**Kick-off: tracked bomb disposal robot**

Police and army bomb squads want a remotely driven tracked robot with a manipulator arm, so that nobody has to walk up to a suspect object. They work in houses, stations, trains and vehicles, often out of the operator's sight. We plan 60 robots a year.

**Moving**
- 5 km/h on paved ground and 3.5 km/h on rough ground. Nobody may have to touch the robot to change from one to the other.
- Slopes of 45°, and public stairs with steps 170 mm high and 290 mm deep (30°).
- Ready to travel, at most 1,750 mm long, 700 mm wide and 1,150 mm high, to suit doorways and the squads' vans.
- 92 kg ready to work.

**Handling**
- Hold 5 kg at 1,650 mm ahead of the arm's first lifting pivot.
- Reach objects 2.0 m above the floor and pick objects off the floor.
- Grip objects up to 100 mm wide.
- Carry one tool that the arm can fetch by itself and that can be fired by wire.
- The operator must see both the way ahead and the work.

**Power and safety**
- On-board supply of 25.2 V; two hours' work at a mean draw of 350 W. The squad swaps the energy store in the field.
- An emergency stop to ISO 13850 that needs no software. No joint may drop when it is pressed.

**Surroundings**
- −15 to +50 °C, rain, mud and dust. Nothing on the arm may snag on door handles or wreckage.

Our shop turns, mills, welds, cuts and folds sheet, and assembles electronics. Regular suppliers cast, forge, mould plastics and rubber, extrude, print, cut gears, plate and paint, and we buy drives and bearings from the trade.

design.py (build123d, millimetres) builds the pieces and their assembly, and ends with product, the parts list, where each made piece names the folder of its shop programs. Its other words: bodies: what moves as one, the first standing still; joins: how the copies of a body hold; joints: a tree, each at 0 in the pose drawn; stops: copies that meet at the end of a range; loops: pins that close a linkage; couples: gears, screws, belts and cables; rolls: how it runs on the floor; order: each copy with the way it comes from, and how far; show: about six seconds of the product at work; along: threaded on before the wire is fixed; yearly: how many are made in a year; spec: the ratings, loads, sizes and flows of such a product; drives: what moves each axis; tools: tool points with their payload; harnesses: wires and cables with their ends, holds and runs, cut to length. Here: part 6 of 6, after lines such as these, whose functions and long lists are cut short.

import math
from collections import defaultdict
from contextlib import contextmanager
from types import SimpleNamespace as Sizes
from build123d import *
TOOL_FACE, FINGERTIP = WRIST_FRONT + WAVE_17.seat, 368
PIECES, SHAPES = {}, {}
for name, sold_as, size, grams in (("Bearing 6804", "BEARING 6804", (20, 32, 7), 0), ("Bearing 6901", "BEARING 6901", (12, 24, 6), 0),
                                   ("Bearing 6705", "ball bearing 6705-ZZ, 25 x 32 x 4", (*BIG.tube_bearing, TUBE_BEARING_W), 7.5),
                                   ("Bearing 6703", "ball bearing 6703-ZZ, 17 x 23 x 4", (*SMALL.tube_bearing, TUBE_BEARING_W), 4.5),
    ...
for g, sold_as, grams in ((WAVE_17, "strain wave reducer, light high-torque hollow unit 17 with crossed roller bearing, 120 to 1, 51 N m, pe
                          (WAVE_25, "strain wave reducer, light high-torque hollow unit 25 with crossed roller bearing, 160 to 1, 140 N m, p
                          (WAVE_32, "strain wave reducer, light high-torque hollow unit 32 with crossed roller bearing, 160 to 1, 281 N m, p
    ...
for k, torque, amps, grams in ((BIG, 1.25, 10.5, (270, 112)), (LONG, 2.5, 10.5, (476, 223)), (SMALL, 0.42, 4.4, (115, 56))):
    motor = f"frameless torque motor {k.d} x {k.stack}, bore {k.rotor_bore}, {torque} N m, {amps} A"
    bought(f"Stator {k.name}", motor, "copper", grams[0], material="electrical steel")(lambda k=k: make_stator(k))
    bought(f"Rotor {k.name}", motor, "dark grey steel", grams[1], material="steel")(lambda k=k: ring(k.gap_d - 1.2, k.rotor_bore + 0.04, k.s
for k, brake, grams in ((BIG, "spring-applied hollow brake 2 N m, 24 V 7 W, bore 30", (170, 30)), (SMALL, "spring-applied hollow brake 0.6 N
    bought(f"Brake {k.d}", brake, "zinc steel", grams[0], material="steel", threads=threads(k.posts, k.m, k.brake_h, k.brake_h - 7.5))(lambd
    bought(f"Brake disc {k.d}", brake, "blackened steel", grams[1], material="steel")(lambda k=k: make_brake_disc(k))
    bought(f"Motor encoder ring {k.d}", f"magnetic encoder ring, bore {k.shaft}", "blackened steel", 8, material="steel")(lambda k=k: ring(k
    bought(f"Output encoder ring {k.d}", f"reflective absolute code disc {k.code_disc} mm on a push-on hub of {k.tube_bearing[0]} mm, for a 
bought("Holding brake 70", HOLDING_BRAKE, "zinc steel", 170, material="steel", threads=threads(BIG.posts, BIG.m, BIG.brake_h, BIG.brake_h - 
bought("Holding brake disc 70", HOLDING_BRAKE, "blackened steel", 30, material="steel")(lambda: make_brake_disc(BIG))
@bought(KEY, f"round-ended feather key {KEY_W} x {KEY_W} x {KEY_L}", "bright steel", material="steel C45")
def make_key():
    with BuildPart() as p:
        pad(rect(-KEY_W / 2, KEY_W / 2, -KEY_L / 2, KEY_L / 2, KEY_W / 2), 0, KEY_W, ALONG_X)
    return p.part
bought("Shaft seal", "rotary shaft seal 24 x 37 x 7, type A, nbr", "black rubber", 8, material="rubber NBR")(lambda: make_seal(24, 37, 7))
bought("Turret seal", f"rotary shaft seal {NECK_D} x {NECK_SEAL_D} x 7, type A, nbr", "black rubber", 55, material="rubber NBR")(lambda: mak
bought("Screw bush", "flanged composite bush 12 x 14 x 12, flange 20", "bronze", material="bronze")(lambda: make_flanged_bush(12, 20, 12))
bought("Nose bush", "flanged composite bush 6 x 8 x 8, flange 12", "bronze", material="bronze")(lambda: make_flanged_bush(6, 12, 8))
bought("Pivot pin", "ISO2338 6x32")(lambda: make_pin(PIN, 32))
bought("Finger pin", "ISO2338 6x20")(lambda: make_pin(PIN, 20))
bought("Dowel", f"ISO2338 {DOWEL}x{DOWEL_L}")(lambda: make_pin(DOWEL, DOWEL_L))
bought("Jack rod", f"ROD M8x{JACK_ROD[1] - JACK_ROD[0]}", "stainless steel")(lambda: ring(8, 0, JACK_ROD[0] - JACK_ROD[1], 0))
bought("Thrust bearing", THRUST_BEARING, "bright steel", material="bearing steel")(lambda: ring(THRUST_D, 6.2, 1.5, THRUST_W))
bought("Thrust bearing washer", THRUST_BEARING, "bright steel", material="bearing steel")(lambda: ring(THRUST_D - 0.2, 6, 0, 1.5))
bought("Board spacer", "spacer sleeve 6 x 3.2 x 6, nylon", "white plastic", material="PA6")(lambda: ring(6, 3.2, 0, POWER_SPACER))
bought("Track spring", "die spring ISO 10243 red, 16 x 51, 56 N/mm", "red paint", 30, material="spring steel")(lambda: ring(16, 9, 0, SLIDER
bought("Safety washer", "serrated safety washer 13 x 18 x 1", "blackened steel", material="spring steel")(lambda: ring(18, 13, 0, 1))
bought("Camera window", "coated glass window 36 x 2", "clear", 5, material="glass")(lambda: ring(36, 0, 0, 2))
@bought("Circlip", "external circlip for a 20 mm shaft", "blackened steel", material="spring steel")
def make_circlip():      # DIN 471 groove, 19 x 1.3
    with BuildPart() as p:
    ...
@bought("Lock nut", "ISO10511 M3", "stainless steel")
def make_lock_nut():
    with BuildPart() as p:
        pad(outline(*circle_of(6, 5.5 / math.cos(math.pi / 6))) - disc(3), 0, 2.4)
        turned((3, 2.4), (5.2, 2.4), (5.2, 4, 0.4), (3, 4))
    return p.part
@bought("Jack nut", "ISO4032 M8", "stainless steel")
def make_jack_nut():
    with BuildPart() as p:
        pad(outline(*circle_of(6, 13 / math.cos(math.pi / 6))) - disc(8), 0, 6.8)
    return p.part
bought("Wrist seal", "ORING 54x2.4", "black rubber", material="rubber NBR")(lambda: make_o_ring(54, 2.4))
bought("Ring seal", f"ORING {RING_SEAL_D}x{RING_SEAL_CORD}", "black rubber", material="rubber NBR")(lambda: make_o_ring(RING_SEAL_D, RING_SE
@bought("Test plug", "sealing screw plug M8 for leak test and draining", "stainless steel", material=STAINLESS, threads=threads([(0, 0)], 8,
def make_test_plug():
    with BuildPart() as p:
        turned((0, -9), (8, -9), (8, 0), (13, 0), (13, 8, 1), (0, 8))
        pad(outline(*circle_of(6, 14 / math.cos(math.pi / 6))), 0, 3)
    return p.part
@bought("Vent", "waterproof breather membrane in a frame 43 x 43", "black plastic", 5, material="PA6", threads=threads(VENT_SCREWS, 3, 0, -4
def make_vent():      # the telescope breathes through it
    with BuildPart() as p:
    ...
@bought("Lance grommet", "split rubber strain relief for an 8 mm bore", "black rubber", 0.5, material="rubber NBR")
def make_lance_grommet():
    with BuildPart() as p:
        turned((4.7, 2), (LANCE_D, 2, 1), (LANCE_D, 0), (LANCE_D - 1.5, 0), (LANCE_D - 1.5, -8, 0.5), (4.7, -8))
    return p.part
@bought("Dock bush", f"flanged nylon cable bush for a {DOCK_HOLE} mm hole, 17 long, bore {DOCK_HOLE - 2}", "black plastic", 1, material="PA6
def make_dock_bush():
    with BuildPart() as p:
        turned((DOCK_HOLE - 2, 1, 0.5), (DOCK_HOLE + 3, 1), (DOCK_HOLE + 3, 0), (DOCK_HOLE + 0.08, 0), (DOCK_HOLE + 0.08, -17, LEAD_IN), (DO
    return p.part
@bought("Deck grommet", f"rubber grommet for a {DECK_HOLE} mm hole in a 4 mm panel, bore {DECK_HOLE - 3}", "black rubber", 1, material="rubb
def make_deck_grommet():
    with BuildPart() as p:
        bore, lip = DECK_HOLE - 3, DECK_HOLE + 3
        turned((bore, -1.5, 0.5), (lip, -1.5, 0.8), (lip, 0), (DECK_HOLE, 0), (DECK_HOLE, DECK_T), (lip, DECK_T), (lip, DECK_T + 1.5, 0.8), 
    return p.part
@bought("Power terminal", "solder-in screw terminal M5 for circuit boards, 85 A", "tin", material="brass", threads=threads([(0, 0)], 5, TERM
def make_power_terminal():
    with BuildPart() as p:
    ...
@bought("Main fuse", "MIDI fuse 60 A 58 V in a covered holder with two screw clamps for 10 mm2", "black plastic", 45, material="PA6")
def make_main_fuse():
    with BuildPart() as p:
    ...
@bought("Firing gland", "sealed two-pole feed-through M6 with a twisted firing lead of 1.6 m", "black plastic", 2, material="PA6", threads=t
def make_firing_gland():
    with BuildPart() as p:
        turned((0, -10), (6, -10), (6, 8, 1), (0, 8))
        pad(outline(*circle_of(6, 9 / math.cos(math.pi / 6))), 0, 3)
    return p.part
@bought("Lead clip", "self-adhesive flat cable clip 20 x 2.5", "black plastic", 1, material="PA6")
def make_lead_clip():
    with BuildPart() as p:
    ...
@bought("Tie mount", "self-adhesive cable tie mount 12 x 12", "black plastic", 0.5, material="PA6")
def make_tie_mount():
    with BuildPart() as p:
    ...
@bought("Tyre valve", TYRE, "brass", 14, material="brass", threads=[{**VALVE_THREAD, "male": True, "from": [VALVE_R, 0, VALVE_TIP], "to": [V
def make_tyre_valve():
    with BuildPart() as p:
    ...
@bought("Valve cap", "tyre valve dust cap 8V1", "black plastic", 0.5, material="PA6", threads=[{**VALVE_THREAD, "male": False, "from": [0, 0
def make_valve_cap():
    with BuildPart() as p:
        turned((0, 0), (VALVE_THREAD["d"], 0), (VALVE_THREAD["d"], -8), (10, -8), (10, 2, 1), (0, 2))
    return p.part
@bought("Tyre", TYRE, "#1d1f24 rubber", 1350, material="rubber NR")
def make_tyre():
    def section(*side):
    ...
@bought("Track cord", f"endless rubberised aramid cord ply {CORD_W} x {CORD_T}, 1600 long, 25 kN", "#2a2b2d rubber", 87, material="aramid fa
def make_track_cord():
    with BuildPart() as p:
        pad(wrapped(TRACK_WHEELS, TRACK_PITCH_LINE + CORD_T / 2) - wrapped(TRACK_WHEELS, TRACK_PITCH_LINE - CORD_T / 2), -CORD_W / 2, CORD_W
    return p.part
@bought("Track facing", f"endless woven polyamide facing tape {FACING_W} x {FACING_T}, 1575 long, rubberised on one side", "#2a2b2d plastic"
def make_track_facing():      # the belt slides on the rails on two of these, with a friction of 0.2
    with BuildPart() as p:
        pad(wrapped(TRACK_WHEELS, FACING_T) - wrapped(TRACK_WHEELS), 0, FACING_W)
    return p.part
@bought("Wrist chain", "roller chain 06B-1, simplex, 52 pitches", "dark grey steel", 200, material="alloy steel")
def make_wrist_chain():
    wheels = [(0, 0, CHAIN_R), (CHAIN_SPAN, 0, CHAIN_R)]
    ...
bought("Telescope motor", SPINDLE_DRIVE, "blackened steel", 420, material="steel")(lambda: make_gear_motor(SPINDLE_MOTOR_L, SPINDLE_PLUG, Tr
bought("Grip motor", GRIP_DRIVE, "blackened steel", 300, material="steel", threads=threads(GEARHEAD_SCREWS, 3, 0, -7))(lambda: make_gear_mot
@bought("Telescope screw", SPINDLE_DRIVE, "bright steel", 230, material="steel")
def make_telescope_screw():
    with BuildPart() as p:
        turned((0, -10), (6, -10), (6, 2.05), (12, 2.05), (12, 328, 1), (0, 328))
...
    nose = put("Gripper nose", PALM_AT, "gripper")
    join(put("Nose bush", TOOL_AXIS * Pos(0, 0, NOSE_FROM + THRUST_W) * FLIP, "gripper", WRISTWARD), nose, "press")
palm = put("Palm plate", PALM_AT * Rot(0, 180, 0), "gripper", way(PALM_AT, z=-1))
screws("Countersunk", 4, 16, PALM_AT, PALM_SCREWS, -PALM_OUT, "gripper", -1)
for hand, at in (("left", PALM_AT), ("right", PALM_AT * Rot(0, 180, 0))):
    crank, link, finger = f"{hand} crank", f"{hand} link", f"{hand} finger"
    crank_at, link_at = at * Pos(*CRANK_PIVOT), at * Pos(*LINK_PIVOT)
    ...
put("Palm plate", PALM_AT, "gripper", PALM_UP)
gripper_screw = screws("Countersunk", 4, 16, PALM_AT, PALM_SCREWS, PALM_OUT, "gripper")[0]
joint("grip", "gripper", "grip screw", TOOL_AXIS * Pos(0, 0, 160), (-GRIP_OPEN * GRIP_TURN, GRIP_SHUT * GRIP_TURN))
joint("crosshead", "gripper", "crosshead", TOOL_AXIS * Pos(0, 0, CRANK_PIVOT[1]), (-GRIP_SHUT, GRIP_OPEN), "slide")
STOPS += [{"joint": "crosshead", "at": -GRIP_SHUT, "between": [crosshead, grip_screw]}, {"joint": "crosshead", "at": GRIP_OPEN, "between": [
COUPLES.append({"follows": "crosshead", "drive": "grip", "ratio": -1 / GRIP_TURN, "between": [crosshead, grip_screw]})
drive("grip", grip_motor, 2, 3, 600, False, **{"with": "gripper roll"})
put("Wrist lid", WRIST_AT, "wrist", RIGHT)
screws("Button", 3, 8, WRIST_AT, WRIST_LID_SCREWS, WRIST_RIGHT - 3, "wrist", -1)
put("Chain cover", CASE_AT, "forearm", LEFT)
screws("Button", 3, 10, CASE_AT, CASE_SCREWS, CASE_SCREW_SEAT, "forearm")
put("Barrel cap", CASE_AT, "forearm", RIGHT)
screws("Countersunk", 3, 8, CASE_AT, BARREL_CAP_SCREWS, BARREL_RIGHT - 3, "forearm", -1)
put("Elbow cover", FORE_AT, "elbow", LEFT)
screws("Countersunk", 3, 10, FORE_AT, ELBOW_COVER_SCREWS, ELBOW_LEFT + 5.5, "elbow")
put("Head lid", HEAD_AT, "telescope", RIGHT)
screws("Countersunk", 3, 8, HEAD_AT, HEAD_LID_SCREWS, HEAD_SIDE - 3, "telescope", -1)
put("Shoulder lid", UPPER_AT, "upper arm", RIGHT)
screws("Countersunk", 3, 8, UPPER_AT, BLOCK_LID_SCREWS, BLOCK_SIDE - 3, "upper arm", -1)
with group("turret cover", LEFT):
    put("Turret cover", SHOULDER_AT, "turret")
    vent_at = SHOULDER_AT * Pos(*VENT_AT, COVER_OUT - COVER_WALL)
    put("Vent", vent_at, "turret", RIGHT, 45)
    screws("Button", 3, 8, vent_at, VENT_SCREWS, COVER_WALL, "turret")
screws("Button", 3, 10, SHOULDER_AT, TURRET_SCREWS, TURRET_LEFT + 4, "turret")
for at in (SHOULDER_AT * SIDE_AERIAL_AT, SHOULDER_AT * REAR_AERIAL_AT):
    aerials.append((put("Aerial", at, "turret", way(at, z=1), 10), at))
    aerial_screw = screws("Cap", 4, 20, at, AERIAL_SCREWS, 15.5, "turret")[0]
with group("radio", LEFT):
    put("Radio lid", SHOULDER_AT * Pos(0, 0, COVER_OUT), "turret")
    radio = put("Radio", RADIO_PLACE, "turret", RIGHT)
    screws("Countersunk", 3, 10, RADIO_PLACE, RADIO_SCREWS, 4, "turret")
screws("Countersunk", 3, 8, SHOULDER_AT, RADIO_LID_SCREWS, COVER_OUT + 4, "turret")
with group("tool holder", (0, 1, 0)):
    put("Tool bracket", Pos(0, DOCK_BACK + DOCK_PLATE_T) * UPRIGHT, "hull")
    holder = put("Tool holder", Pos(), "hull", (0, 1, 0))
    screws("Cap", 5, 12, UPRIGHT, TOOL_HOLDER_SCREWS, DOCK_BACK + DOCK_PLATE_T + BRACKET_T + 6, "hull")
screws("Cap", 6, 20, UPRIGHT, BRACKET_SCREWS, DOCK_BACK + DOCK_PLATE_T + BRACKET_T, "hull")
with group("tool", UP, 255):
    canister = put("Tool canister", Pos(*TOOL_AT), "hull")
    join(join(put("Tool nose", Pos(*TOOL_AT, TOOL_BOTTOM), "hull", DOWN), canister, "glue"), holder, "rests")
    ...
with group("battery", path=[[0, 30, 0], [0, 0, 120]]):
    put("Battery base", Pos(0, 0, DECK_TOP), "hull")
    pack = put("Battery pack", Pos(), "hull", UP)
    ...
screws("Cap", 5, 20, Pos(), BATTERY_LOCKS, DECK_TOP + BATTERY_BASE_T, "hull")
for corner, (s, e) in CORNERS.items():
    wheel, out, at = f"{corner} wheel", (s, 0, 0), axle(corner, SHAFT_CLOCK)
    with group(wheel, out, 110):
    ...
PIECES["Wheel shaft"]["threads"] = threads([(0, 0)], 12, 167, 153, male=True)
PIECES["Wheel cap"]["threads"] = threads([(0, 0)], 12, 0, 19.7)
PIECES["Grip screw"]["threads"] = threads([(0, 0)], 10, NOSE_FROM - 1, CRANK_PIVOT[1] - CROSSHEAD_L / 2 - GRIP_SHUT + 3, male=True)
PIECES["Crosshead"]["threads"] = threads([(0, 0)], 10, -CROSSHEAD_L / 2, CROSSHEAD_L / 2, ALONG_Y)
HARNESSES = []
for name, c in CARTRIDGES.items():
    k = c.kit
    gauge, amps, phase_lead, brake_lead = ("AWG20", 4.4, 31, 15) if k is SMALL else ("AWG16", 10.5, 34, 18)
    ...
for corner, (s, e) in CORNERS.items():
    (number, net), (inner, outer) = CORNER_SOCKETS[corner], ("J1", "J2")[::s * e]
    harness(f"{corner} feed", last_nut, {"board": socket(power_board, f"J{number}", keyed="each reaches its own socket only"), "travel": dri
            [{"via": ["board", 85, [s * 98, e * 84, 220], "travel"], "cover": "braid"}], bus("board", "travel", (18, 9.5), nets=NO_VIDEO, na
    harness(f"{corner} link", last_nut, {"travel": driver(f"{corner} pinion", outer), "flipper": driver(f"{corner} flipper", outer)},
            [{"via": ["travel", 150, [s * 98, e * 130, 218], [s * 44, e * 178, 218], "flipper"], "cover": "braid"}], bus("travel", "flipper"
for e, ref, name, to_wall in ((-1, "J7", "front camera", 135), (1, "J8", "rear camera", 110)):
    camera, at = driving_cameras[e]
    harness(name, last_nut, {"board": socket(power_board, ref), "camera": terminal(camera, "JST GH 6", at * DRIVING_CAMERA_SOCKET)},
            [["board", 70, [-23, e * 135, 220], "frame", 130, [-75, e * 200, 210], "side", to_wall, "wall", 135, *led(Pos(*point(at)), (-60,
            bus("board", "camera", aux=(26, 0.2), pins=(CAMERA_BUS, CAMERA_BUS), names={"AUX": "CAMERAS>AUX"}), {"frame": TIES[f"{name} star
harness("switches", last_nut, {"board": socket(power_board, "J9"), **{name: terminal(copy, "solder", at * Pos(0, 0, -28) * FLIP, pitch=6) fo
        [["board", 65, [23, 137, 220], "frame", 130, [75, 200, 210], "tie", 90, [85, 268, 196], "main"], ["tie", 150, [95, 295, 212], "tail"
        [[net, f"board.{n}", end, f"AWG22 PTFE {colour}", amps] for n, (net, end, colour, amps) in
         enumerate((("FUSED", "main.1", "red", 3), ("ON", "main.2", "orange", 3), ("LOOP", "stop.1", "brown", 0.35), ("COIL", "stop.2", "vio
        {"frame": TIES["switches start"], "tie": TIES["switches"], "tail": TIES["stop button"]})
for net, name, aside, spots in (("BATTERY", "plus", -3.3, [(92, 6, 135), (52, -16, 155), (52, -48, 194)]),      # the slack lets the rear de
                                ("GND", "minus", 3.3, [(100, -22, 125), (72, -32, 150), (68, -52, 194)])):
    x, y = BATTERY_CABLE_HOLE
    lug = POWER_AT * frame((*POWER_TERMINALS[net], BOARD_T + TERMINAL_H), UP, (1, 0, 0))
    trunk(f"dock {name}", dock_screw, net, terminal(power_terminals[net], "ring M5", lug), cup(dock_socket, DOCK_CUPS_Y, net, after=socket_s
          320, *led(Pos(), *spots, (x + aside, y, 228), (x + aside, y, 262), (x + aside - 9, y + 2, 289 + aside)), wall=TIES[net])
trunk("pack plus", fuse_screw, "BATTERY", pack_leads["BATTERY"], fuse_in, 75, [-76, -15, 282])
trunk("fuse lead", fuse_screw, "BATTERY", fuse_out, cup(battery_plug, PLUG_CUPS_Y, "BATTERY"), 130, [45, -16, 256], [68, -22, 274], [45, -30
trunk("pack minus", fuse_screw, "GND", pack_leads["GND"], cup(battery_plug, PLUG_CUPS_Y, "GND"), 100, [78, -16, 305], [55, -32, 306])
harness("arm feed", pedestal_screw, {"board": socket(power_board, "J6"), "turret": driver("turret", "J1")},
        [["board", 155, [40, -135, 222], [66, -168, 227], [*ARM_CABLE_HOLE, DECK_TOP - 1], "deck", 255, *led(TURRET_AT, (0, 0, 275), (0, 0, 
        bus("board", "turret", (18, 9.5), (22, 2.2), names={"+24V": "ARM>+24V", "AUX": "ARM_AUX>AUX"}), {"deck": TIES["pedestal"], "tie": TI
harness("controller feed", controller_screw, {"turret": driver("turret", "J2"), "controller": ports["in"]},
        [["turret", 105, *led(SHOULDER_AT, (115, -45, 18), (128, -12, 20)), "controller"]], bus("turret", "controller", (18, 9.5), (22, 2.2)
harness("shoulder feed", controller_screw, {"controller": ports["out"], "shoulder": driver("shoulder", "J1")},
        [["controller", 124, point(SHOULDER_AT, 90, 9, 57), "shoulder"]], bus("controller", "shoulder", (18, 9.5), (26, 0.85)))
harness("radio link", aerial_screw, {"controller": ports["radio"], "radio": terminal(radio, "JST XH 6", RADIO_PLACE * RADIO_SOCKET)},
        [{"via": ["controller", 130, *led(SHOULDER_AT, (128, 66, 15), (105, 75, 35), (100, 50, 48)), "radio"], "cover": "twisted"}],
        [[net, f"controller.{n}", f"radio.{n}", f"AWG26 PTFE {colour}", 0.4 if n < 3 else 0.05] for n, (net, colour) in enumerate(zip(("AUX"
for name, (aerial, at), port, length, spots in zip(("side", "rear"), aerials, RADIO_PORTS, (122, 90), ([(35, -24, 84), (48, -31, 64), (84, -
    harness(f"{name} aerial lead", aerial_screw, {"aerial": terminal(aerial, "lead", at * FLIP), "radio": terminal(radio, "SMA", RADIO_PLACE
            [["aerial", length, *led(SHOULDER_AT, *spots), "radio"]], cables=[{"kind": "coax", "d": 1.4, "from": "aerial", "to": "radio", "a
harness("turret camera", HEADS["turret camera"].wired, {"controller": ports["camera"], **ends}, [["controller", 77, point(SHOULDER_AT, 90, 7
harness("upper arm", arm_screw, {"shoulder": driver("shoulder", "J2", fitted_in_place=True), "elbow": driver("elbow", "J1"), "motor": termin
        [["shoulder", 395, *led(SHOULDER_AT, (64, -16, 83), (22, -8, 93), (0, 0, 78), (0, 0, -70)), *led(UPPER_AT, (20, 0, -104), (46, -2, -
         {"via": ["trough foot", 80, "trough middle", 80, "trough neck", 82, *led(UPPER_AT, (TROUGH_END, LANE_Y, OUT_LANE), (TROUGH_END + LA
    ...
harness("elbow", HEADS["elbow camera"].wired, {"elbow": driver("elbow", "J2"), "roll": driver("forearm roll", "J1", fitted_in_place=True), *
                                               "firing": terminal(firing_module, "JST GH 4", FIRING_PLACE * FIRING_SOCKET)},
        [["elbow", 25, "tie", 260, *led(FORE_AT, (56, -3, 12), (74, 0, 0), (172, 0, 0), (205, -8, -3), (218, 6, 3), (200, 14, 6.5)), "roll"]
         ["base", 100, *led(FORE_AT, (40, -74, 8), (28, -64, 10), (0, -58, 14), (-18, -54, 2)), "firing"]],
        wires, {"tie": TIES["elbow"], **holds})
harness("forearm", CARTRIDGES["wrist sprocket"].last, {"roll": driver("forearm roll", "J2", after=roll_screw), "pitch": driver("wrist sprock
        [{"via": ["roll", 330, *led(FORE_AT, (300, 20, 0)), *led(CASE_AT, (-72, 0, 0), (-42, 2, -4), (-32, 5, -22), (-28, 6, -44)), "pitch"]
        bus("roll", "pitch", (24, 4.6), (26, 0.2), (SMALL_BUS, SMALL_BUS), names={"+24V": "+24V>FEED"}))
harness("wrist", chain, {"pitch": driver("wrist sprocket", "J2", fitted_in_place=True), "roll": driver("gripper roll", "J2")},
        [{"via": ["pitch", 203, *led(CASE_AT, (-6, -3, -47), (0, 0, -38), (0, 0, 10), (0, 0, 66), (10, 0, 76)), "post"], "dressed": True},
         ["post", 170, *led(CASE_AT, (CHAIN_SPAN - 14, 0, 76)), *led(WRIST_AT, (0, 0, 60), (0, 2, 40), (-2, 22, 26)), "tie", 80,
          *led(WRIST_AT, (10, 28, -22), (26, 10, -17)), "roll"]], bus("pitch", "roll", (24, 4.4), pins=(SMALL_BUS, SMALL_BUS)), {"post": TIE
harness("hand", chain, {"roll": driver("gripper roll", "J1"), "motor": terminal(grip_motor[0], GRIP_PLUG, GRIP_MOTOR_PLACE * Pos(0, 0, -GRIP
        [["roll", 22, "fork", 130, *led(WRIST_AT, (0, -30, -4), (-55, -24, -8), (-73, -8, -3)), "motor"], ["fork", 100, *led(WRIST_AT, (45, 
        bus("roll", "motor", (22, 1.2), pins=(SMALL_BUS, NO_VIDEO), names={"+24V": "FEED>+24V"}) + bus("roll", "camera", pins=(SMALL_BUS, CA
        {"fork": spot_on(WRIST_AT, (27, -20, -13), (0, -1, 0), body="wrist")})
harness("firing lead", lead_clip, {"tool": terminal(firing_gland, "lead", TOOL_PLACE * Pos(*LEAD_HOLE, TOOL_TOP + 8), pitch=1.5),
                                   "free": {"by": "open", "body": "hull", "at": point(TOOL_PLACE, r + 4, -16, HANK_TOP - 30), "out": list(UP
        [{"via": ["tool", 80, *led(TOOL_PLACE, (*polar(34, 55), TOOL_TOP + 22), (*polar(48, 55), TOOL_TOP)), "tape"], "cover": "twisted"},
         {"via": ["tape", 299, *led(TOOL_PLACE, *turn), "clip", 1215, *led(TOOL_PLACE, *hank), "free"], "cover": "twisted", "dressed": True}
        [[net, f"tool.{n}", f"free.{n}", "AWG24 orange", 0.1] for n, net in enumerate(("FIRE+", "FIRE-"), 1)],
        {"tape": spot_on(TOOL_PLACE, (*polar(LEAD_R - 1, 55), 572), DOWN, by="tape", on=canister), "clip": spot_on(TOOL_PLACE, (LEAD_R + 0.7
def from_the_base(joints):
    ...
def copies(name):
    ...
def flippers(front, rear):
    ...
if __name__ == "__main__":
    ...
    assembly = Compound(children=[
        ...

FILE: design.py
        *copies("Screw guard"),  # Screw guard
        *copies("Piston"),  # Piston
        *copies("Countersunk screw M4x8"),  # Countersunk screw M4x8
        *copies("Nut plate"),  # Nut plate
        *copies("Guide bush"),  # Guide bush
        *copies("Wiper"),  # Wiper
        *copies("Collar"),  # Collar
        *copies("Set screw M4x10"),  # Set screw M4x10
        *copies("Roll housing"),  # Roll housing
        *copies("Reducer 17 housing"),  # Reducer 17 housing
        *copies("Reducer 17 output"),  # Reducer 17 output
        *copies("Reducer 17 input"),  # Reducer 17 input
        *copies("Cable tube 50x14"),  # Cable tube 50x14
        *copies("Rotor shaft 50x14"),  # Rotor shaft 50x14
        *copies("Rotor 50x14"),  # Rotor 50x14
        *copies("Motor housing 50x14"),  # Motor housing 50x14
        *copies("Bearing 6804 outer"),  # Bearing 6804 outer
        *copies("Bearing 6804 inner"),  # Bearing 6804 inner
        *copies("Stator 50x14"),  # Stator 50x14
        *copies("Cap screw M2.5x10"),  # Cap screw M2.5x10
        *copies("Brake 50"),  # Brake 50
        *copies("Brake disc 50"),  # Brake disc 50
        *copies("Cap screw M2.5x16"),  # Cap screw M2.5x16
        *copies("Motor encoder ring 50"),  # Motor encoder ring 50
        *copies("Board carrier 50"),  # Board carrier 50
        *copies("Driver board 50"),  # Driver board 50
        *copies("Output encoder ring 50"),  # Output encoder ring 50
        *copies("Bearing 6703 outer"),  # Bearing 6703 outer
        *copies("Bearing 6703 inner"),  # Bearing 6703 inner
        *copies("Tube bridge 50"),  # Tube bridge 50
        *copies("Cap screw M2.5x20"),  # Cap screw M2.5x20
        *copies("Roll flange"),  # Roll flange
        *copies("Cap screw M5x12"),  # Cap screw M5x12
        *copies("Firing module"),  # Firing module
        *copies("Shorting link"),  # Shorting link
        *copies("Firing nut"),  # Firing nut
        *copies("Forearm tube"),  # Forearm tube
        *copies("Barrel"),  # Barrel
        *copies("Countersunk screw M4x10"),  # Countersunk screw M4x10
        *copies("Chain case"),  # Chain case
        *copies("Wrist bearing outer"),  # Wrist bearing outer
        *copies("Wrist bearing inner"),  # Wrist bearing inner
        *copies("Bearing retainer"),  # Bearing retainer
        *copies("Wrist housing"),  # Wrist housing
        *copies("Wrist seal"),  # Wrist seal
        *copies("Grip motor bracket"),  # Grip motor bracket
        *copies("Grip motor"),  # Grip motor
        *copies("Grip motor shaft"),  # Grip motor shaft
        *copies("Countersunk screw M3x12"),  # Countersunk screw M3x12
        *copies("Grip coupling"),  # Grip coupling
        *copies("Wrist front plate"),  # Wrist front plate
        *copies("Wrist camera hood"),  # Wrist camera hood
        *copies("Wrist camera"),  # Wrist camera
        *copies("Chain sprocket"),  # Chain sprocket
        *copies("Chain shoe"),  # Chain shoe
        *copies("Wrist chain"),  # Wrist chain
        *copies("Gripper hub"),  # Gripper hub
        *copies("Screw bush"),  # Screw bush
        *copies("Grip screw"),  # Grip screw
        *copies("Crosshead"),  # Crosshead
        *copies("Thrust bearing washer"),  # Thrust bearing washer
        *copies("Thrust bearing"),  # Thrust bearing
        *copies("Gripper nose"),  # Gripper nose
        *copies("Nose bush"),  # Nose bush
        *copies("Palm plate"),  # Palm plate
        *copies("Countersunk screw M4x16"),  # Countersunk screw M4x16
        *copies("Finger crank"),  # Finger crank
        *copies("Finger pin"),  # Finger pin
        *copies("Finger link"),  # Finger link
        *copies("Finger"),  # Finger
        *copies("Jaw pad"),  # Jaw pad
        *copies("Tip pad"),  # Tip pad
        *copies("Pivot pin"),  # Pivot pin
        *copies("Wrist lid"),  # Wrist lid
        *copies("Chain cover"),  # Chain cover
        *copies("Button screw M3x10"),  # Button screw M3x10
        *copies("Barrel cap"),  # Barrel cap
        *copies("Elbow cover"),  # Elbow cover
        *copies("Head lid"),  # Head lid
        *copies("Shoulder lid"),  # Shoulder lid
        *copies("Turret cover"),  # Turret cover
        *copies("Vent"),  # Vent
        *copies("Aerial"),  # Aerial
        *copies("Radio lid"),  # Radio lid
        *copies("Radio"),  # Radio
        *copies("Tool bracket"),  # Tool bracket
        *copies("Tool holder"),  # Tool holder
        *copies("Tool canister"),  # Tool canister
        *copies("Tool nose"),  # Tool nose
        *copies("Tool cap"),  # Tool cap
        *copies("Firing gland"),  # Firing gland
        *copies("Tool grip"),  # Tool grip
        *copies("Cap screw M8x30"),  # Cap screw M8x30
        *copies("Lead clip"),  # Lead clip
        *copies("Battery base"),  # Battery base
        *copies("Battery pack"),  # Battery pack

        *copies("Main fuse"),  # Main fuse
        *copies("Battery case"),  # Battery case
        *copies("Stacking stud"),  # Stacking stud
        *copies("Battery rib"),  # Battery rib
        *copies("Stacking lug"),  # Stacking lug
        *copies("Pack stop"),  # Pack stop
        *copies("Battery plug"),  # Battery plug
        *copies("Lock nut"),  # Lock nut
        *copies("Battery pad"),  # Battery pad
        *copies("Stacking catch"),  # Stacking catch
        *copies("Wheel hub"),  # Wheel hub
        *copies("Rim half"),  # Rim half
        *copies("Tyre"),  # Tyre
        *copies("Tyre valve"),  # Tyre valve
        *copies("Valve cap"),  # Valve cap
        *copies("Safety washer"),  # Safety washer
        *copies("Wheel cap"),  # Wheel cap
    ])

product = {
    "name": "Four-flipper bomb disposal robot",
    "yearly": 60,
    "pieces": PIECES, "bodies": BODIES, "joins": JOINS, "joints": from_the_base(JOINTS), "stops": STOPS, "loops": LOOPS,
    "couples": sorted(COUPLES, key=lambda couple: "unit" in couple), "drives": DRIVES, "harnesses": HARNESSES, "order": STEPS[0],
    "rolls": {"along": [0, -1, 0], "wheels": WHEELS},
    "tools": [{"on": nose, "at": point(PALM_AT, y=FINGERTIP - 25), "payload_kg": 5}],      # to the sides, the controller limits the reach against tipping
    "show": [
        {"move": {"roll": 400, **flippers(15, 15), "turret camera tilt": 10}, "seconds": 1.2},
        {"move": {"turret": 25, "shoulder": -85, "elbow": -30, "telescope": 120, "wrist pitch": -35, "gripper roll": 90, "grip": -2200, **flippers(-4, -4),
                  "turret camera tilt": 20, "elbow camera tilt": 25}, "seconds": 1.8},
        {"move": {"shoulder": -108, "elbow": -38, "wrist pitch": -45, "turret camera pan": -15}, "seconds": 0.8},
        {"move": {"grip": 600, "turret camera pan": 0}, "seconds": 0.6},
        {"move": {"turret": -40, "shoulder": -60, "elbow": -40, "telescope": -60, "forearm roll": 90, "wrist pitch": -60, "gripper roll": 0, "elbow camera pan": 30}, "seconds": 1.5},
        {"move": {"roll": 0, "turret": 0, "shoulder": 0, "elbow": 0, "telescope": 0, "forearm roll": 0, "wrist pitch": 0, "grip": 0, **flippers(0, 0),
                  "turret camera tilt": 0, "elbow camera pan": 0, "elbow camera tilt": 0}, "seconds": 1.5}],
    "spec": {"grams": 92000, "volts": 25.2, "watts": 350, "run_hours": 2},
}
